Our customers run small toolroom lathes with 5C collet spindles and need to hold work that no collet fits, much of it thin-walled.
We want a six-jaw self-centring chuck that goes into the spindle in place of a collet.

1. Volume: 400 a year.
2. Mounting: 5C seat, with a 10 degree-a-side cone to 37.3 mm, 31.75 mm rear bearing band, 1.238 in x 20 draw thread and 3.2 mm keyway. Keep the first 7 mm in front of the cone's large end clear of anything wider than 38 mm.
3. Work: one set of jaws must hold 5 to 55 mm on the outside, over at least 15 mm of length, and bores of 50 to 110 mm. A 16 mm bar must pass right through.
4. Room: jaw tips no more than 105 mm in front of the cone's large end. Everything must swing inside 165 mm at any of these grips. Mass 7 kg at most.
5. Closing: by our customers' 8 mm square keys, in 30 turns or fewer over the outside range. It must stay tight with the key out, and survive 55 N m on the key. Total grip at that torque: 10 kN or more.
6. Duty: up to 2,200 rpm, 450 N of cutting force at the jaw tips, 18 N m of spindle torque and 8 kN of drawtube pull.
7. Accuracy: with the chuck in the spindle, the operator must be able to correct 0.4 mm of offset in any direction, and bring a gripped bar to 0.02 mm on the indicator.
8. Care: it works among chips and coolant. It is oiled weekly, and must strip for cleaning with hand tools and no press.
9. Our shop turns, mills, hardens and grinds. We won't buy dies or patterns for this volume, and one fitter assembles each chuck by hand.

**Design reasoning**

**What the brief fixes**

Heights below run from the joint between body and backplate toward the jaws.

- The outside range needs 25 mm of travel from each jaw.
- At 2,200 rpm a 0.11 kg jaw, with its centre 49 mm out, pulls 0.11 x 0.049 x 230² = 290 N. Six take 1.7 kN from the grip.
- On a 40 mm bar, 18 N m is 900 N at the surface. With friction of 0.15 that needs 6 kN, so the 10 kN asked for leaves a margin.

**Closing six jaws together**

1. **A scroll moves the jaws.** One flat spiral drives all six at once. Its lead angle is at most about 2 degrees (6 mm pitch at 29 mm radius), well below the friction angle of oiled steel, so it stays tight without the key.

2. **The pitch is 6 mm.** The spiral occupies radii of 28 to 51.7 mm. A 10 mm pitch would leave little more than two turns there to share the load. A 4 mm pitch would need 25 / 4 x 5.5 = 34 key turns. At 6 mm it takes 23.

3. **A bevel pinion turns the scroll, 10 teeth to 55.** Turning the scroll directly with a bar is simpler. But 55 N m at the key becomes 302 N m at the scroll, and a 300 mm bar would need 1 kN of hand force for that. At the teeth's mean radius of 7.97 mm, the key torque gives 6.9 kN. At module 1.88 and a 15.7 mm face, that calls for case-hardened 16MnCr5.

4. **Grip is sized from the scroll torque.** With an effective friction factor of 0.25 at 40 mm radius, 302 / (0.040 x 0.25) = 30 kN, or 5 kN a jaw. I size the jaws for that. Dirt and dry ways lower it.

5. **All six jaws differ.** The spiral moves out 1 mm from one slot to the next. Identical jaws would leave their noses up to 5 mm apart, so each jaw's teeth lie 1 mm further out than the previous jaw's.

**Jaws that hold bars and bores**

6. **Each jaw has a wedge nose and steps.** The 60 degree noses meet at 2 mm radius, which closes on 4 mm. They stand 18 mm above the face. The two upper steps hold bores on faces of 22 and 36 mm radius, neither larger than the bores they serve here.

7. **Ribs guide the jaws.** The grip acts about 25 mm above the teeth and tips the jaw. Ribs 6 mm high in each slot, engaging the jaw's side grooves, resist this with 0.02 mm play. The nose stands back 0.02 mm at its foot, so that it lies parallel once the jaw has tilted.

**Keeping the pinion in a crowded wall**

8. **The pinion drops in from behind.** A radial bore from outside would need a retainer against the pinion's outward thrust of 0.6 kN. Instead, a pocket open to the rear leaves 3.5 mm of body wall to take it.

9. **Two bronze blocks carry the pinion.** Their bores are 17 and 9 mm. At 55 N m they see about 35 and 47 N/mm², acceptable for CuSn12 at hand speed. They lift out with the pinion.

10. **The cover shuts the drive in.** It is ductile iron, fixed to the body's hub, and takes the scroll's rear thrust. Three M4 screws can't be trusted by friction against 3.5 kN of side force from the pinion, so three 4 mm dowels key it. Three holes opposite the pinion offset the hollow around it.

**Setting the work true**

11. **The body slides on a backplate.** A fixed register would add up the errors of shank, hub, spiral and jaws with no means of correction. Here six M6 screws pass through 7 mm holes, which gives 0.5 mm of shift. Four M12 x 1.25 screws push against a hardened 44 mm boss; 0.01 mm takes 3 degrees of turn.

12. **Friction carries the cutting torque.** Six screws at about 9 kN, with friction of 0.1 at 57 mm radius, hold 308 N m.

**Joining it to the spindle**

13. **Shank and backplate are separate.** In one piece they would start as a 12 kg slug. Two blanks weigh 3.8 kg, and each gets its own steel. The shank's 37.3 mm end is pressed 15 mm into the plate, 0.04 mm tight, with four M4 screws. Its 19 mm bore passes the bar.

**Making**

- Body, C45: turned from bar; slots and ribs milled, so the slots are open at both ends; ways hardened and ground.
- Scroll, 16MnCr5: turned, spiral and bevel teeth milled, hardened, then finished hard. The spiral is a chain of true arcs.
- Pinion, 16MnCr5: turned, socket broached, teeth milled, hardened and ground. A neck gives the tools run-out.
- Jaws, 16MnCr5: milled from bar and hardened; ways and teeth finished, then noses and steps ground in their own chuck.
- Bearings, CuSn12: milled from bar and reamed.
- Cover, ductile iron: turned from bar and milled, since a pattern is ruled out.
- Backplate, C45, and shank, 16MnCr5: turned, hardened where they bear, and ground.
- Bought: all screws, the dowels and a ball oiler.

**Assembly**

1. Press the shank into the plate on two guide studs, fit its screws with thread locker, and grind the joint face true to the cone.
2. Press oiler and dowels into the body. Grease the hub and slide on the scroll.
3. Put both bearings on the pinion, lower it into the pocket and slide it 2 mm outward into the key hole.
4. Screw on the cover with thread locker; check that the scroll turns freely.
5. Set the body over the boss and fit the mounting screws, then the adjusting screws.
6. Wind in jaws 1 to 6 in order.
7. Preload the jaws on a ring and grind noses and steps. Wash, oil and set true.

**Check against the brief**

- Volume: met; no piece needs a die or pattern.
- 5C seat: met. The 10 degree cone to 37.3 mm, 31.75 mm band, 1.238 in x 20 thread and 3.2 mm keyway are drawn as asked. The plate starts 8.7 mm in front of the cone's large end.
- Outside 5 to 55 mm: met; range 4 to 64 mm with at least two teeth working in each jaw. Grip length is 18 mm.
- Bores 50 to 110 mm: met, on the two upper steps. The top one takes 50 to 72 mm, the next 72 to 110 mm with the noses at most 25.5 mm out.
- Thin-walled work: not shown. How far the grip pushes a thin ring out of round, and the key torque that suits it, have to be worked out.
- 16 mm bar: met; smallest bore 19 mm.
- Reach: met, 93.2 mm.
- Swing: met. With 55 mm work the jaws' outer ends sweep 148 mm.
- Mass: met, 6.1 kg.
- Key and turns: met; 8.1 mm socket, 23 turns.
- Tight with the key out: met by the lead angle, 2 degrees against a friction angle of about 6 (friction of 0.1).
- 55 N m: to be tested. Estimated root stress in the pinion's teeth is above 800 N/mm², so this is a limit, not a daily torque. How often the teeth stand it must be calculated before release; if too seldom, they need a larger module or face. The chuck is rated no higher than these 55 N m and 10 kN of grip: more torque would put over 5 kN on jaws sized for 5 kN.
- 10 kN grip: to be tested, oiled and dirty.
- 2,200 rpm: to be tested for balance.
- Cutting force and drawtube pull: met. The force bends the shank at the cone's large end by 450 x 93 / 4,750 = 9 N/mm². The pull puts about 20 N/mm² on the thread undercut.
- Spindle torque of 18 N m: to be tested with the grip. The joint holds 308 N m. At 10 kN of grip, less the 1.7 kN lost at full speed, the jaws hold 8.3 x 0.15 = 1.2 kN at the surface of a bar of any size, against 450 N of cutting force. That force makes 18 N m only at 40 mm radius. A head that wide on a stem under about 30 mm would slip in the jaws at 18 N m. This stays open: either the buyer agrees to lighter cuts there, or a higher grip must be proved and rated.
- Offset of 0.4 mm: met, 0.5 mm.
- Indicator reading of 0.02 mm: to be tested.
- Oiling and stripping: met. The ball oiler in the front face feeds the hub and the inner bearing. The jaws wind out, screws release the other pieces that need cleaning, and the pressed pieces stay in place.

Weak spots:

- Nothing is sealed. Chips can reach the spiral through the slots, hence the cleaning.
- The counterbores for the mounting screws leave only 1 mm of wall to the outside.
- Jaw 1's first tooth is cut to about 6 mm wide by the wedge. Alone at 5 kN it would see about 650 N/mm²; normally others share the load. Their shares are still to be calculated before release.

design.py (build123d, millimetres) builds the pieces and their assembly, and ends with product, the parts list, where each made piece names the folder of its shop programs. Its other words: bodies: what moves as one, the first standing still; joins: how the copies of a body hold; joints: a tree, each at 0 in the pose drawn; after: joints that move first; holds_by: the pair that keeps a setting, or hand, or load; stops: copies that meet at the end of a range; couples: gears, screws, belts and cables; followers: pushed along until they touch; order: each copy with the way it comes from, and how far; show: about six seconds of the product at work; stands: false if it is held, hung or bolted down; mounted: what a wall, door or bench holds; comes_out: pulls right out; part_of: the larger machine; yearly: how many are made in a year; spec: the ratings, loads, sizes and flows of such a product.

FILE: design.py
"""Six-jaw adjustable scroll chuck, 127 mm, on a 5C shank."""
from math import acos, cos, degrees, pi, radians, sin, sqrt, tan

from build123d import *

# Heights (_Z) run along the axis, from the joint of body and backplate toward the jaws.
# Angles count from jaw 6, under which the pinion lies.

# Body
BODY_D, BODY_L, BORE_D, EDGE = 127, 53.5, 31.75, 0.5
JAWS = 6
JAW_ANGLE = 360 / JAWS
SLOT_W, SLOT_Z = 16, 34
RIB_GAP, RIB_Z, RIB_H = 9.6, 42, 6
TIP_D = 34  # blunts the tips between the slots
CAVITY_D, CAVITY_Z = 104, 38.3
HUB_D, HUB_Z = 56, 27.5
LEAD_IN = 0.8  # on the hub and in the scroll's bore; the two chamfers form an oil channel
FIT, SIDE_PLAY = 0.02, 0.03  # play of the scroll on its hub and of a jaw on its ribs; of a jaw between the slot's walls
PLAY = 0.05  # of the journals, the thrust faces and the slip fits

# Bevel gears, 5.5 : 1; sizes hold at the heel
MODULE, PINION_TEETH, WHEEL_TEETH, PRESSURE = 1.88, 10, 55, 25
SHIFT, PINION_ADD, WHEEL_ADD, TIP_GAP = 0.25, 1.15, 0.7, 0.2  # in modules
BACKLASH, TOE = 0.2, 36
HEEL = MODULE * WHEEL_TEETH / 2
PITCH_R = MODULE * PINION_TEETH / 2
TIP_R = PITCH_R + PINION_ADD * MODULE
TOOTH_W = MODULE * (pi / 2 + 2 * SHIFT * tan(radians(PRESSURE)))

# Pinion; its lengths count from the chuck's axis
PINION_Z, PINION_END, KEY_HOLE_D, SOCKET_D = 19, 62, 14.5, 13.5
PINION_TURN = 2 * 360 / PINION_TEETH
SQUARE, SQUARE_R, SQUARE_MOUTH = 8.1, 0.8, 11.2
SQUARE_DEPTH, PILOT_D, PILOT_DEPTH = 10, 8.2, 11.5  # with chip room for the broach
JOURNAL_D, JOURNAL_X, JOURNAL_EDGE, NECK_D = 17, 53.5, 0.3, 15
STUB_D, STUB_END, STUB_FILLET = 9, 26, 0.4

# The pinion's two bronze bearings lie in pockets of body and cover, and lift out with it
POCKET_W, POCKET_R, FLAT_X = 24, 4.1, 60  # room for pinion and outer bearing; its end takes the pinion's thrust
POCKET_TOP, POCKET_FLOOR = PINION_Z + POCKET_W / 2, PINION_Z - POCKET_W / 2
NEST_W, NEST_R, NEST_Z = 16, 3, 11.5  # room for the inner bearing
NEST_X, INNER_X = STUB_END - 2 * PLAY, TOE - 2 * PLAY
# Rear, front and rebate are heights over the pinion's axis; the rebates clear the scroll's teeth
OUTER_BEARING = dict(bore=JOURNAL_D, width=POCKET_W - PLAY, length=FLAT_X - PLAY - CAVITY_D / 2, radius=4,
                     rear=PLAY - PINION_Z, front=POCKET_W / 2 - PLAY, rebate=7.5, rebate_l=2.5)
INNER_BEARING = dict(bore=STUB_D, width=NEST_W - PLAY, length=INNER_X - STUB_END, radius=NEST_R,
                     rear=NEST_Z + PLAY - PINION_Z, front=HUB_Z - PLAY - PINION_Z, rebate=4, rebate_l=1.2)
OIL_HOLE_X = 29.5  # in the inner bearing, under the oil channel

# Scroll; the spiral is a chain of arcs about the corners of a small hexagon
PITCH, SPIRAL_W, SPIRAL_H = 6, 2.7, 2.5
SPIRAL_R, SPIRAL_ARCS = 29, 23
STEP = PITCH / JAWS
SCROLL_BACK, SCROLL_FRONT = HUB_Z + PLAY, CAVITY_Z - PLAY
CREST = PITCH_R - WHEEL_ADD * MODULE  # of the bevel teeth, over the pinion's axis

# Jaws; x counts from the nose, z from the root of the teeth
JAW_Z, JAW_W, WAIST = 38.5, SLOT_W - SIDE_PLAY, 8.8
JAW_STEPS = [(46.5, 16.2, 50), (29.5, 23.5, 36), (15, 33, 22)]  # length, height, radius of the face
JAW_L, JAW_H = JAW_STEPS[0][0], JAW_STEPS[-1][1]
JAW_CORNER = 0.6
NOSE_R, SHUT_R = 17, 2  # the noses' circle, as set and shut
NOSE_TAPER = 0.02  # the nose stands back at its foot by as much as the tightened jaw tilts in its ways
OPEN_R = 39  # the widest grip; beyond it the jaws wind out
JAW_TEETH, FIRST_TOOTH, JAW_TOOTH_W, JAW_TOOTH_H = 7, 3.5, 3.2, SPIRAL_H
SCROLL_TURN = 360 * (SPIRAL_R + STEP + PITCH / 2 - NOSE_R - FIRST_TOOTH) / PITCH
FIRST_GAP = -SCROLL_TURN % (360 / WHEEL_TEETH)  # puts a gap of the scroll's bevel teeth over the pinion

# Cover
COVER_D, COVER_Z = CAVITY_D - 0.2, 4
LAND_D, LAND_Z = 2 * TOE - 1, 24  # the scroll's thrust land
RECESS_D, RECESS_Z, NOTCH_W = 47, 16.5, 14  # room for boss and adjusting screws
POCKET_X = TOE - 0.3
BALANCE_D, BALANCE_L, BALANCE_CIRCLE, BALANCE_ANGLES = 12, 14, 86, (160, 180, 200)  # holes that balance the pinion's pocket

# Backplate
PLATE_T = 13
BOSS_D, BOSS_Z = 44, RECESS_Z - 0.2  # the narrow gap keeps chips in the bore
SEAT_Z, TIGHT = 2, 0.04  # the shank's press seat

# Shank, to the 5C collet standard as far as the top of the cone; lengths count from its tail
SHANK_L, SHANK_D, HEAD_D, CONE_ANGLE, CONE_TOP = 92, 31.75, 37.3, 10, 83.3
DRAW_D, DRAW_PITCH, DRAW_L = 31.45, 1.27, 22.7  # 1.238 in x 20
UNDERCUT_D, UNDERCUT_W = 29.7, 2
BAND_TOP, RELIEF_D, CONE_FOOT = 36.6, 31.3, 70.7
KEYWAY_W, KEYWAY_L, KEYWAY_FLOOR, KEYWAY_R, KEYWAY_ANGLE = 3.2, 52, 14.2, 20, 88
KEYWAY_END = KEYWAY_L - sqrt(KEYWAY_R**2 - (KEYWAY_R + KEYWAY_FLOOR - RELIEF_D / 2)**2)  # where its run-out begins
SHANK_BORE = 19
SHANK_TOP = SHANK_L + PLATE_T + SEAT_Z

# Screws: thread, length, circle, angles, height of the head's seat
MOUNT_M, MOUNT_CIRCLE, MOUNT_ANGLES = 6, 114, range(30, 360, 60)
MOUNT_L, MOUNT_Z = 55, 44
COVER_M, COVER_L, COVER_CIRCLE, COVER_ANGLES, COVER_SEAT_Z = 4, 12, 48, range(90, 360, 120), 22
LOCK_M, LOCK_L, LOCK_CIRCLE, LOCK_ANGLES, LOCK_Z = 4, 16, 29, range(KEYWAY_ANGLE, 360, 90), 10
MOUNT_HOLE, MOUNT_CBORE = 7, 11  # wide enough for the body to shift 0.5
M4_HOLE, M4_CBORE, M4_CORE, M4_THREAD_L, M4_DRILL_L = 4.5, 8, 3.3, 10, 12.5
ADJUST_M, ADJUST_MOUTH, ADJUST_Z = 12, 14, 9.5
ADJUST_PITCH, ADJUST_L, ADJUST_ANGLES = 1.25, 40, range(45, 360, 90)
ADJUST_POINT, ADJUST_SOCKET_L = 8.5, 8  # DIN 913
DOWEL_D, DOWEL_L, DOWEL_ANGLES = 4, 16, range(30, 360, 120)  # key the cover against the pinion's side force
DOWEL_REAM_L, DOWEL_DRILL, DOWEL_DRILL_L = 8.2, 3.8, 9.5  # blind in hub and cover, so that no dowel can walk out
OILER_D, OILER_L, OIL_WAY_D, OILER_AT = 6, 6, 3, (0, 29)  # the oil way runs on as a groove down the hub's unloaded side

UP = (Align.CENTER, Align.CENTER, Align.MIN)
DOWN = (Align.CENTER, Align.CENTER, Align.MAX)


def polar(r, angle):
    return Vector(r, 0).rotate(Axis.Z, angle)


def on_circle(d, angles):
    return Locations(*[Rot(0, 0, a) * Pos(d / 2, 0) for a in angles])


def radial(angle, r, z):
    """The plane that looks outward at this angle, radius and height."""
    return Plane(polar(r, angle) + (0, 0, z), x_dir=(0, 0, 1), z_dir=polar(1, angle))


def tapped_m4():
    """A blind M4 hole, down from z = 0."""
    with BuildPart() as hole:
        Cylinder(COVER_M / 2, M4_THREAD_L, align=DOWN)
        Cylinder(M4_CORE / 2, M4_DRILL_L, align=DOWN)
    return hole.part


def make_body():
    hole = tapped_m4()
    with BuildPart() as body:
        Cylinder(BODY_D / 2, BODY_L, align=UP)
        Cylinder(CAVITY_D / 2, CAVITY_Z, align=UP, mode=Mode.SUBTRACT)
        rims = body.edges().group_by(Axis.Z)
        chamfer(rims[0] + rims[-1], EDGE)
        with Locations((0, 0, HUB_Z)):
            Cylinder((HUB_D - FIT) / 2, CAVITY_Z - HUB_Z, align=UP)
        chamfer(body.edges(Select.LAST).sort_by(Axis.Z)[0], LEAD_IN)
        Hole(BORE_D / 2)
        # Jaw ways: below, between and above the ribs
        for low, high, width, tips in ((SLOT_Z, RIB_Z, SLOT_W, TIP_D), (RIB_Z, RIB_Z + RIB_H, RIB_GAP, BORE_D),
                                       (RIB_Z + RIB_H, BODY_L, SLOT_W, TIP_D)):
            with BuildSketch(Plane.XY.offset(low)):
                Circle(tips / 2)
                with PolarLocations(BODY_D / 2, JAWS):
                    Rectangle(BODY_D, width)
            extrude(amount=high - low, mode=Mode.SUBTRACT)
        # Pocket of the outer bearing, and the hole for the key
        with BuildSketch():
            with Locations((FLAT_X - POCKET_W / 2, 0)):
                RectangleRounded(POCKET_W, POCKET_W, POCKET_R)
        extrude(amount=POCKET_TOP, mode=Mode.SUBTRACT)
        wall = (BODY_D - CAVITY_D) / 2 + 1
        with Locations(radial(0, BODY_D / 2, PINION_Z)):
            Hole(KEY_HOLE_D / 2, wall)
        with Locations(*[radial(a, BODY_D / 2, ADJUST_Z) for a in ADJUST_ANGLES]):
            CounterSinkHole(ADJUST_M / 2, ADJUST_MOUTH / 2, wall, 90)
        with Locations((0, 0, BODY_L)):
            with on_circle(MOUNT_CIRCLE, MOUNT_ANGLES):
                CounterBoreHole(MOUNT_HOLE / 2, MOUNT_CBORE / 2, BODY_L - MOUNT_Z)
            with Locations(OILER_AT):
                CounterBoreHole(OIL_WAY_D / 2, OILER_D / 2, OILER_L + 1, BODY_L - HUB_Z)
        with Locations((0, 0, HUB_Z)):
            with on_circle(COVER_CIRCLE, COVER_ANGLES):
                add(hole, rotation=(180, 0, 0), mode=Mode.SUBTRACT)
            with on_circle(COVER_CIRCLE, DOWEL_ANGLES):
                Cylinder(DOWEL_D / 2, DOWEL_REAM_L, align=UP, mode=Mode.SUBTRACT)
                Cylinder(DOWEL_DRILL / 2, DOWEL_DRILL_L, align=UP, mode=Mode.SUBTRACT)
    return body.part


def spiral_arc(i):
    """Centre, radius and start angle of one arc of the spiral's middle line."""
    return polar(STEP, i * JAW_ANGLE + 90), SPIRAL_R + i * STEP, (i - 0.5) * JAW_ANGLE


def wheel_root():
    """Height over the pinion's axis, and radius, of the round root between the scroll's teeth."""
    a = radians(PRESSURE)
    floor = TIP_R + TIP_GAP * MODULE
    radius = ((TOOTH_W + BACKLASH) / 2 - (floor - PITCH_R) * tan(a)) * cos(a) / (1 - sin(a))
    return floor - radius, radius


def make_scroll():
    height, radius = wheel_root()
    foot = Vector(0, height) + polar(radius, PRESSURE)
    mouth = foot + polar(3 * MODULE, PRESSURE - 90)
    with BuildPart() as gap:
        for x in (TOE - 1, HEEL + 1):
            with BuildSketch(Plane.YZ.offset(x).shift_origin((x, 0, PINION_Z))):
                with BuildLine():
                    Polyline(foot, mouth, (-mouth.X, mouth.Y), (-foot.X, foot.Y))
                    ThreePointArc(foot, (0, height + radius), (-foot.X, foot.Y))
                make_face()
                scale(by=x / HEEL, about=(0, 0, 0))
        loft(ruled=True)
    with BuildPart() as scroll:
        floor = SCROLL_FRONT - SPIRAL_H
        with BuildSketch(Plane.XZ):
            Polygon((HEEL, PINION_Z + CREST), (TOE, PINION_Z + CREST * TOE / HEEL), (TOE, SCROLL_BACK),
                    (HUB_D / 2 + LEAD_IN, SCROLL_BACK), (HUB_D / 2, SCROLL_BACK + LEAD_IN), (HUB_D / 2, floor), (HEEL, floor), align=None)
        revolve()
        with BuildSketch(Plane.XY.offset(floor)):
            with BuildLine():
                for i in range(SPIRAL_ARCS):
                    CenterArc(*spiral_arc(i), JAW_ANGLE)
                offset(amount=SPIRAL_W / 2)
            make_face()
            Circle(HEEL, mode=Mode.INTERSECT)
            Circle(HUB_D / 2, mode=Mode.SUBTRACT)
        extrude(amount=SPIRAL_H, dir=(0, 0, 1))
        with PolarLocations(0, WHEEL_TEETH, FIRST_GAP):
            add(gap.part, mode=Mode.SUBTRACT)
    return scroll.part


def pinion_profile():
    """Radius and length of the pinion's blank: stub, tip cone, neck, journal and socket."""
    stub, journal, socket, shoulder = (STUB_D - PLAY) / 2, (JOURNAL_D - PLAY) / 2, SOCKET_D / 2, FLAT_X - PLAY
    return [(stub - EDGE, STUB_END), (stub, STUB_END + EDGE), (stub, TOE), (TIP_R * TOE / HEEL, TOE), (TIP_R, HEEL),
            (NECK_D / 2, HEEL), (NECK_D / 2, JOURNAL_X), (journal, JOURNAL_X), (journal, shoulder - JOURNAL_EDGE),
            (journal - JOURNAL_EDGE, shoulder), (socket, shoulder), (socket, PINION_END - EDGE), (socket - EDGE, PINION_END)]


def make_pinion():
    a = radians(PRESSURE)
    base = PITCH_R * cos(a)
    half = pi / PINION_TEETH - TOOTH_W / 2 / PITCH_R - (tan(a) - a)  # half a gap, on the base circle
    rolls = [acos(base / (TIP_R + 0.2)) * i / 5 for i in range(6)]
    flank = [polar(base / cos(t), degrees(half + tan(t) - t)) for t in rolls]  # involute
    with BuildPart() as gap:
        for z in (TOE - 1, HEEL + 1):
            with BuildSketch(Plane.XY.offset(z)):
                with BuildLine():
                    left = Spline(*flank)
                    right = Spline(*[(p.X, -p.Y) for p in flank])
                    ThreePointArc(left @ 1, (flank[-1].length, 0), right @ 1)
                    TangentArc(left @ 0, right @ 0, tangent=-flank[0])
                make_face()
                scale(by=z / HEEL, about=(0, 0, 0))
        loft(ruled=True)
    with BuildPart() as pinion:
        with BuildSketch(Plane.XZ) as blank:
            Polygon((0, STUB_END), *pinion_profile(), (0, PINION_END), align=None)
            fillet(blank.vertices().sort_by_distance((STUB_D / 2, TOE))[0], STUB_FILLET)
        revolve()
        with PolarLocations(0, PINION_TEETH, 180 / PINION_TEETH):
            add(gap.part, mode=Mode.SUBTRACT)
        with Locations((0, 0, PINION_END)):
            CounterSinkHole(PILOT_D / 2, SQUARE_MOUTH / 2, PILOT_DEPTH, 90)
        with BuildSketch(Plane.XY.offset(PINION_END)):
            RectangleRounded(SQUARE, SQUARE, SQUARE_R)
        extrude(amount=-SQUARE_DEPTH, mode=Mode.SUBTRACT)
    return pinion.part


def make_bearing(bore, width, length, radius, rear, front, rebate, rebate_l, oil_hole=None):
    """z runs along the bore, away from the pinion's teeth; x points toward the jaws."""
    with BuildPart() as block:
        with Locations(((rear + front) / 2, 0)):
            Box(front - rear, width, length, align=UP)
        fillet(block.edges().filter_by(Axis.X).group_by(Axis.Z)[-1], radius)
        with Locations(Rot(180, 0, 0)):
            CounterSinkHole(bore / 2, bore / 2 + EDGE, counter_sink_angle=90)
        with Locations((rebate + width / 2, 0)):
            Box(width, 2 * width, rebate_l, align=UP, mode=Mode.SUBTRACT)
        if oil_hole:
            with Locations(radial(0, front, oil_hole)):
                Hole(OIL_WAY_D / 2, front)
    return block.part


def make_outer_bearing():
    return make_bearing(**OUTER_BEARING)


def make_inner_bearing():
    return make_bearing(**INNER_BEARING, oil_hole=INNER_X - OIL_HOLE_X)


def jaw_outline(length, radius, edge=JAW_CORNER):
    """One step of a jaw, seen from the front: wedge nose, flanks and a convex gripping face."""
    slope = tan(radians(JAW_ANGLE / 2))
    half = JAW_W / 2
    wedge, corner = half / slope - SHUT_R, length - radius + sqrt(radius**2 - half**2)
    with BuildSketch() as outline:
        with BuildLine():
            Polyline((corner, half), (wedge, half), (0, SHUT_R * slope), (0, -SHUT_R * slope), (wedge, -half), (corner, -half))
            ThreePointArc((corner, -half), (length, 0), (corner, half))
        make_face()
        chamfer(outline.vertices().group_by(Axis.X)[-1], edge)
    return outline.sketch


def jaw_teeth(number):
    """Where the teeth of this jaw lie: one sixth of a pitch further out than on the jaw before."""
    return [FIRST_TOOTH + (number - 1) * STEP + i * PITCH for i in range(JAW_TEETH)]


def make_jaw(number):
    outlines = [jaw_outline(length, radius) for length, _, radius in JAW_STEPS]
    with BuildSketch() as tooth:  # a crescent that suits the tightest and the widest turn of the spiral
        with Locations((JAW_TOOTH_W / 2 - HUB_D / 2, STEP)):
            Circle(HUB_D / 2)
        with Locations((-JAW_TOOTH_W / 2 - HEEL, STEP)):
            Circle(HEEL, mode=Mode.SUBTRACT)
    with BuildPart() as jaw:
        for outline, (_, height, _) in zip(outlines, JAW_STEPS):
            extrude(outline, amount=height)
        with BuildSketch():
            with Locations(*[(x, 0) for x in jaw_teeth(number)]):
                add(tooth.sketch)
            add(outlines[0], mode=Mode.INTERSECT)
        extrude(amount=-JAW_TOOTH_H)
        with Locations((JAW_L / 2, 0, RIB_Z + RIB_H / 2 - JAW_Z)), GridLocations(0, WAIST + JAW_W, 1, 2):
            Box(JAW_L, JAW_W, RIB_H + FIT, mode=Mode.SUBTRACT)
        split(bisect_by=Plane((0, 0, JAW_H), z_dir=(JAW_H, 0, NOSE_TAPER)))
    return jaw.part


def make_cover():
    with BuildPart() as cover:
        with BuildSketch(Plane.XZ):
            Polygon((RECESS_D / 2, COVER_Z), (COVER_D / 2 - EDGE, COVER_Z), (COVER_D / 2, COVER_Z + EDGE),
                    (COVER_D / 2, LAND_Z - EDGE), (COVER_D / 2 - EDGE, LAND_Z), (LAND_D / 2, LAND_Z), (LAND_D / 2, HUB_Z),
                    (BORE_D / 2, HUB_Z), (BORE_D / 2, RECESS_Z), (RECESS_D / 2, RECESS_Z), align=None)
        revolve()
        with BuildSketch(Plane.XY.offset(POCKET_FLOOR)):
            with Locations((POCKET_X + POCKET_W / 2, 0)):
                RectangleRounded(POCKET_W, POCKET_W, POCKET_R)
        extrude(amount=HUB_Z, mode=Mode.SUBTRACT)
        with BuildSketch(Plane.XY.offset(NEST_Z)):
            with Locations((NEST_X + NEST_W / 2, 0)):
                RectangleRounded(NEST_W, NEST_W, NEST_R)
        extrude(amount=HUB_Z, mode=Mode.SUBTRACT)
        with on_circle(COVER_D, ADJUST_ANGLES):
            Box(COVER_D, NOTCH_W, RECESS_Z, align=UP, mode=Mode.SUBTRACT)
        with on_circle(COVER_CIRCLE, COVER_ANGLES):
            Cylinder(M4_CBORE / 2, COVER_SEAT_Z, align=UP, mode=Mode.SUBTRACT)
            Hole(M4_HOLE / 2)
        with Locations((0, 0, HUB_Z)), on_circle(COVER_CIRCLE, DOWEL_ANGLES):
            CounterBoreHole(DOWEL_DRILL / 2, (DOWEL_D + PLAY) / 2, DOWEL_REAM_L, DOWEL_DRILL_L)
        with on_circle(BALANCE_CIRCLE, BALANCE_ANGLES):
            Cylinder(BALANCE_D / 2, COVER_Z + BALANCE_L, align=UP, mode=Mode.SUBTRACT)
    return cover.part


def make_backplate():
    with BuildPart() as plate:
        Cylinder(BODY_D / 2, PLATE_T, align=DOWN)
        chamfer(plate.edges().filter_by(GeomType.CIRCLE), EDGE)
        Cylinder(BOSS_D / 2, BOSS_Z, align=UP)
        Hole(SHANK_BORE / 2)
        chamfer(plate.edges().group_by(Axis.Z)[-1], EDGE)
        with Locations((0, 0, SEAT_Z)):
            Cylinder((HEAD_D - TIGHT) / 2, PLATE_T + SEAT_Z, align=DOWN, mode=Mode.SUBTRACT)
        with on_circle(MOUNT_CIRCLE, MOUNT_ANGLES):
            Hole(MOUNT_M / 2)
        with Locations((0, 0, BOSS_Z)), on_circle(LOCK_CIRCLE, LOCK_ANGLES):
            CounterBoreHole(M4_HOLE / 2, M4_CBORE / 2, BOSS_Z - LOCK_Z)
    return plate.part


def shank_profile():
    """Radius and length from the tail: thread, bearing band, relief, cone, head and the spigot's lead-in."""
    thread, root, band, head = DRAW_D / 2, UNDERCUT_D / 2, SHANK_D / 2, HEAD_D / 2
    foot = head - (CONE_TOP - CONE_FOOT) * tan(radians(CONE_ANGLE))
    return [(thread - 1, 0), (thread, 1), (thread, DRAW_L - UNDERCUT_W - 1), (root, DRAW_L - UNDERCUT_W), (root, DRAW_L),
            (band, DRAW_L), (band, BAND_TOP), (RELIEF_D / 2, BAND_TOP), (RELIEF_D / 2, CONE_FOOT),
            (foot, CONE_FOOT), (head, CONE_TOP), (head, SHANK_TOP - 2), (head - EDGE, SHANK_TOP)]


def make_shank():
    hole = tapped_m4()
    with BuildPart() as shank:
        with BuildSketch(Plane.XZ):
            Polygon((SHANK_BORE / 2, EDGE), (SHANK_BORE / 2 + EDGE, 0), *shank_profile(), (SHANK_BORE / 2, SHANK_TOP), align=None)
        revolve()
        with BuildSketch(Plane.XZ):
            with Locations((KEYWAY_FLOOR + KEYWAY_R, 0)):
                SlotCenterToCenter(2 * KEYWAY_END, 2 * KEYWAY_R, rotation=90)
        extrude(amount=KEYWAY_W / 2, both=True, mode=Mode.SUBTRACT)
        with Locations((0, 0, SHANK_TOP)), PolarLocations(LOCK_CIRCLE / 2, len(LOCK_ANGLES)):
            add(hole, mode=Mode.SUBTRACT)
    return shank.part


def make_cap_screw(d, length, head_d, key):
    with BuildPart() as screw:
        Cylinder(head_d / 2, d, align=UP)
        Cylinder(d / 2, length, align=DOWN)
        ends = screw.edges().group_by(Axis.Z)
        chamfer(ends[0] + ends[-1], d / 10)
        with BuildSketch(Plane.XY.offset(d)):
            RegularPolygon(key / 2, 6, major_radius=False)
        extrude(amount=-0.55 * d, mode=Mode.SUBTRACT)
    return screw.part


def make_adjusting_screw():
    key = ADJUST_M / 2
    with BuildPart() as screw:
        Cylinder(ADJUST_M / 2, ADJUST_L, align=DOWN)
        chamfer(screw.edges().sort_by(Axis.Z)[0], (ADJUST_M - ADJUST_POINT) / 2)
        chamfer(screw.edges().sort_by(Axis.Z)[-1], 0.7)
        CounterSinkHole(key / 2 - 0.1, 0.65 * key, key, 120)
        with BuildSketch():
            RegularPolygon(key / 2, 6, major_radius=False)
        extrude(amount=-ADJUST_SOCKET_L, mode=Mode.SUBTRACT)
    return screw.part


def make_dowel():
    with BuildPart() as dowel:
        Cylinder((DOWEL_D + 0.01) / 2, DOWEL_L, align=UP)  # m6
        chamfer(dowel.edges().filter_by(GeomType.CIRCLE), 0.63, angle=15, reference=dowel.faces().filter_by(GeomType.CYLINDER)[0])
    return dowel.part


def make_oiler():
    with BuildPart() as oiler:
        Cylinder(OILER_D / 2, OILER_L, align=DOWN)
        Hole(OIL_WAY_D / 2, 1)
        with Locations((0, 0, -OIL_WAY_D / 2)):
            Sphere(OIL_WAY_D / 2)
    return oiler.part


POSE = Pos(0, 0, BODY_D / 2) * Rot(-90, 0, 0) * Rot(0, 0, -90 - ADJUST_ANGLES[0])


def place(angle=0, r=0, z=0):
    return POSE * Rot(0, 0, angle) * Pos(r, 0, z)


def ring(d, angles, z):
    return [place(a, d / 2, z) for a in angles]


def spot(angle=0, r=0, z=0):
    return list(place(angle, r, z).position)


def way(angle=0, r=0, z=0):
    return list(place(angle, r, z).position - POSE.position)


if __name__ == "__main__":
    outward = radial(0, 0, 0).location
    adjusting_screw = make_adjusting_screw()
    mounting_screw = make_cap_screw(MOUNT_M, MOUNT_L, head_d=10, key=5)
    cover_screw = make_cap_screw(COVER_M, COVER_L, head_d=7, key=3)
    shank_screw = make_cap_screw(LOCK_M, LOCK_L, head_d=7, key=3)
    assembly = Compound(children=[
        place() * make_body(),  # Body-1
        place(SCROLL_TURN) * make_scroll(),  # Scroll-1
        place(z=PINION_Z) * outward * Rot(0, 0, PINION_TURN) * make_pinion(),  # Pinion-1
        place(0, CAVITY_D / 2, PINION_Z) * outward * make_outer_bearing(),  # Outer bearing-1
        place(0, INNER_X, PINION_Z) * outward * Rot(180, 0, 0) * make_inner_bearing(),  # Inner bearing-1
        place() * make_cover(),  # Cover-1
        place() * make_backplate(),  # Backplate-1
        place(KEYWAY_ANGLE, z=-PLATE_T - SHANK_L) * make_shank(),  # Shank-1
        place(1 * JAW_ANGLE, NOSE_R, JAW_Z) * make_jaw(1),  # Jaw 1-1
        place(2 * JAW_ANGLE, NOSE_R, JAW_Z) * make_jaw(2),  # Jaw 2-1
        place(3 * JAW_ANGLE, NOSE_R, JAW_Z) * make_jaw(3),  # Jaw 3-1
        place(4 * JAW_ANGLE, NOSE_R, JAW_Z) * make_jaw(4),  # Jaw 4-1
        place(5 * JAW_ANGLE, NOSE_R, JAW_Z) * make_jaw(5),  # Jaw 5-1
        place(6 * JAW_ANGLE, NOSE_R, JAW_Z) * make_jaw(6),  # Jaw 6-1
        *[p * outward * adjusting_screw for p in ring(BOSS_D + 2 * ADJUST_L, ADJUST_ANGLES, ADJUST_Z)],  # Adjusting screw
        *[p * mounting_screw for p in ring(MOUNT_CIRCLE, MOUNT_ANGLES, MOUNT_Z)],  # Mounting screw
        *[p * Rot(180, 0, 0) * cover_screw for p in ring(COVER_CIRCLE, COVER_ANGLES, COVER_SEAT_Z)],  # Cover screw
        *[p * make_dowel() for p in ring(COVER_CIRCLE, DOWEL_ANGLES, HUB_Z - DOWEL_L / 2)],  # Dowel
        *[p * shank_screw for p in ring(LOCK_CIRCLE, LOCK_ANGLES, LOCK_Z)],  # Shank screw
        place(z=BODY_L) * Pos(OILER_AT) * make_oiler(),  # Oiler-1
    ])


def copies(name, angles):
    return [f"{name}-{i + 1}" for i in range(len(angles))]


NUMBERS = range(1, JAWS + 1)
ADJUSTERS = list(enumerate(ADJUST_ANGLES, 1))
FRONT, REAR, TOP = way(z=1), way(z=-1), way(ADJUST_ANGLES[0], 1)
UNHOOK = way(0, FLAT_X - PINION_END - 2 * PLAY, (SOCKET_D - KEY_HOLE_D) / 2)  # frees the pinion's socket from the key hole
FLOAT = (MOUNT_HOLE - MOUNT_M) / 2  # how far the body shifts on the plate
FLOAT_TURN, OUT_TURN = 360 * FLOAT / ADJUST_PITCH, 360 * ADJUST_L / ADJUST_PITCH
RATIO = WHEEL_TEETH / PINION_TEETH
STROKE = [SHUT_R - NOSE_R, OPEN_R - NOSE_R]
SCROLL_RANGE = [360 * s / PITCH for s in STROKE]
KEY_RANGE = [RATIO * a for a in SCROLL_RANGE]

product = {
    "name": "Six-jaw adjustable scroll chuck on a 5C shank",
    "yearly": 400,
    "pieces": {
        "Body": {"folder": "body", "material": "steel C45", "finish": "steel"},
        "Scroll": {"folder": "scroll", "material": "case-hardening steel 16MnCr5", "finish": "steel"},
        "Pinion": {"folder": "pinion", "material": "case-hardening steel 16MnCr5", "finish": "blackened steel"},
        "Cover": {"folder": "cover", "material": "ductile iron", "finish": "cast iron"},
        "Backplate": {"folder": "backplate", "material": "steel C45", "finish": "steel"},
        "Shank": {"folder": "shank", "material": "case-hardening steel 16MnCr5", "finish": "blackened steel",
                  "threads": [{"male": True, "d": DRAW_D, "pitch": DRAW_PITCH, "from": [0, 0, 0], "to": [0, 0, DRAW_L - UNDERCUT_W]}]},
        **{f"Jaw {n}": {"folder": f"jaw_{n}", "material": "case-hardening steel 16MnCr5", "finish": "steel"} for n in NUMBERS},
        "Outer bearing": {"folder": "outer_bearing", "material": "bronze CuSn12", "finish": "bronze"},
        "Inner bearing": {"folder": "inner_bearing", "material": "bronze CuSn12", "finish": "bronze"},
        "Adjusting screw": {"bought": f"flat-point socket set screw DIN 913, M{ADJUST_M} x {ADJUST_PITCH} fine, {ADJUST_L} long, 45H",
                            "material": "alloy steel 42CrMo4", "finish": "blackened steel",
                            "threads": [{"male": True, "d": ADJUST_M, "pitch": ADJUST_PITCH, "from": [0, 0, 0], "to": [0, 0, -ADJUST_L]}]},
        "Mounting screw": {"bought": f"ISO4762 M{MOUNT_M}x{MOUNT_L}", "finish": "blackened steel"},
        "Cover screw": {"bought": f"ISO4762 M{COVER_M}x{COVER_L}", "finish": "blackened steel"},
        "Shank screw": {"bought": f"ISO4762 M{LOCK_M}x{LOCK_L}", "finish": "blackened steel"},
        "Dowel": {"bought": f"hardened dowel pin {DOWEL_D} m6 x {DOWEL_L}, steel, ISO 8734",
                  "material": "hardened steel, 60 HRC", "finish": "ground steel", "grams": 1.6},
        "Oiler": {"bought": f"press-in ball oiler {OILER_D} x {OILER_L}", "material": "brass C360", "finish": "brass"},
    },
    "bodies": {
        "mount": ["Shank-1", "Backplate-1"],
        "chuck": ["Body-1", "Cover-1", "Outer bearing-1", "Inner bearing-1", "Oiler-1",
                  *copies("Cover screw", COVER_ANGLES), *copies("Dowel", DOWEL_ANGLES)],
        **{f"adjuster {i}": [f"Adjusting screw-{i}"] for i, _ in ADJUSTERS},
        "pinion": ["Pinion-1"], "scroll": ["Scroll-1"], **{f"jaw {n}": [f"Jaw {n}-1"] for n in NUMBERS},
    },
    # The M4 screws go in with thread locker, which is not listed as a join
    "joins": [["Shank-1", "Backplate-1", "press"],
              *[[copy, "Body-1", "press"] for copy in ("Oiler-1", *copies("Dowel", DOWEL_ANGLES))]],
    "joints": [
        # The body floats in every direction while the six mounting screws are eased, and all six then clamp it.
        {"name": "set true", "type": "slide", "on": "mount", "moves": "chuck", "at": spot(), "axis": TOP,
         "range": [-FLOAT, FLOAT], "holds_by": ["Mounting screw-1", "Body-1"]},
        {"name": "adjuster 1", "type": "screw", "on": "chuck", "moves": "adjuster 1", "at": spot(ADJUST_ANGLES[0], FLAT_X, ADJUST_Z),
         "axis": TOP, "pitch": ADJUST_PITCH, "range": [-FLOAT_TURN, OUT_TURN], "comes_out": True, "after": {"adjuster 3": FLOAT_TURN}},
        *[{"name": f"adjuster {i}", "type": "screw", "on": "chuck", "moves": f"adjuster {i}", "at": spot(a, FLAT_X, ADJUST_Z),
           "axis": way(a, 1), "pitch": ADJUST_PITCH, "range": [0, OUT_TURN], "comes_out": True} for i, a in ADJUSTERS[1:]],
        # Opening has no stop: key and scroll turn on until the jaws are out; the ranges end at the last driving tooth
        {"name": "key", "type": "hinge", "on": "chuck", "moves": "pinion", "at": spot(0, HEEL, PINION_Z),
         "axis": way(r=1), "range": KEY_RANGE},
        {"name": "scroll", "type": "hinge", "on": "chuck", "moves": "scroll", "at": spot(z=SLOT_Z),
         "axis": REAR, "range": SCROLL_RANGE},
        *[{"name": f"jaw {n}", "type": "slide", "on": "chuck", "moves": f"jaw {n}", "at": spot(n * JAW_ANGLE, TOE, RIB_Z),
           "axis": way(n * JAW_ANGLE, 1), "range": STROKE, "comes_out": True} for n in NUMBERS],
    ],
    "couples": [
        {"follows": "scroll", "drive": "key", "ratio": 1 / RATIO, "between": ["Scroll-1", "Pinion-1"]},
        *[{"follows": f"jaw {n}", "drive": "scroll", "ratio": PITCH / 360, "between": [f"Jaw {n}-1", "Scroll-1"]} for n in NUMBERS],
    ],
    # No spring keeps screw 1 on the boss: screw 3 drives the body back
    "followers": [{"joint": "set true", "between": ["Adjusting screw-1", "Backplate-1"], "toward": -1}],
    "stops": [
        *[{"joint": f"adjuster {i}", "at": 0, "between": [f"Adjusting screw-{i}", "Backplate-1"]} for i, _ in ADJUSTERS[1:]],
        *[{"joint": "set true", "at": at, "between": ["Body-1", "Mounting screw-1"]} for at in (-FLOAT, FLOAT)],
        *[{"joint": f"jaw {n}", "at": STROKE[0], "between": [f"Jaw {n}-1", f"Jaw {n % JAWS + 1}-1"]} for n in NUMBERS],
    ],
    "order": [
        {"put": ["Body-1"]},
        {"put": ["Oiler-1"], "from": FRONT, "travel": 10},
        {"put": copies("Dowel", DOWEL_ANGLES), "from": REAR, "travel": 45},
        {"put": ["Scroll-1"], "from": REAR, "travel": 45},
        # The pinion drops in with its bearings; cover and backplate then trap them. For cleaning they lift out by hand.
        {"group": "drive", "steps": [
            {"put": ["Pinion-1"]},
            {"put": ["Outer bearing-1"], "from": way(r=1), "travel": 15},
            {"put": ["Inner bearing-1"], "from": way(r=-1), "travel": 15}]},
        {"put": ["@drive"], "path": [UNHOOK, way(z=-35)]},
        {"put": ["Cover-1"], "from": REAR, "travel": 35},
        {"put": copies("Cover screw", COVER_ANGLES), "from": REAR, "travel": 40},
        # Two M4 guide studs line the holes up while the shank is pressed in. The joint face is then ground true to the cone.
        {"group": "mount", "steps": [
            {"put": ["Backplate-1"]},
            {"put": ["Shank-1"], "from": REAR, "travel": 20},
            {"put": copies("Shank screw", LOCK_ANGLES), "from": FRONT, "travel": 25}]},
        {"put": ["@mount"], "from": REAR, "travel": 20},
        {"put": copies("Mounting screw", MOUNT_ANGLES), "from": FRONT, "travel": 70},
        *[{"put": [f"Adjusting screw-{i}"], "from": way(a, 1), "travel": 40} for i, a in ADJUSTERS],
        *[{"put": [f"Jaw {n}-1"], "from": way(n * JAW_ANGLE, 1), "travel": 50} for n in NUMBERS],
    ],
    "show": [
        {"move": {"key": KEY_RANGE[0]}, "seconds": 1.5},
        {"move": {"key": KEY_RANGE[1]}, "seconds": 2.5},
        {"move": {"key": 0}, "seconds": 1.5},
        {"move": {"adjuster 3": FLOAT_TURN}, "seconds": 0.5},
        {"move": {"adjuster 1": -FLOAT_TURN}, "seconds": 0.8},
    ],
    "stands": False,
    "mounted": ["Shank-1"],
    "part_of": "lathe with a 5C spindle",
    "spec": {
        "size": [BODY_D, SHANK_L + PLATE_T + JAW_Z + JAW_H, BODY_D],
        "grams": 6100,
        "mates": [["Shank-1", "5C collet", spot(z=CONE_TOP - SHANK_L - PLATE_T), FRONT]],
        "work": [{"drive": "key", "by": "hand", "out": "jaw 1", "travel": OPEN_R - SHUT_R, "newtons": 10000 / JAWS, "rated": 55000}],
        "loads": [{"joint": "key", "newton_metres": 55}, {"on": "Jaw 1-1", "newtons": 500, "way": [0, 0, -1]}],
    },
}
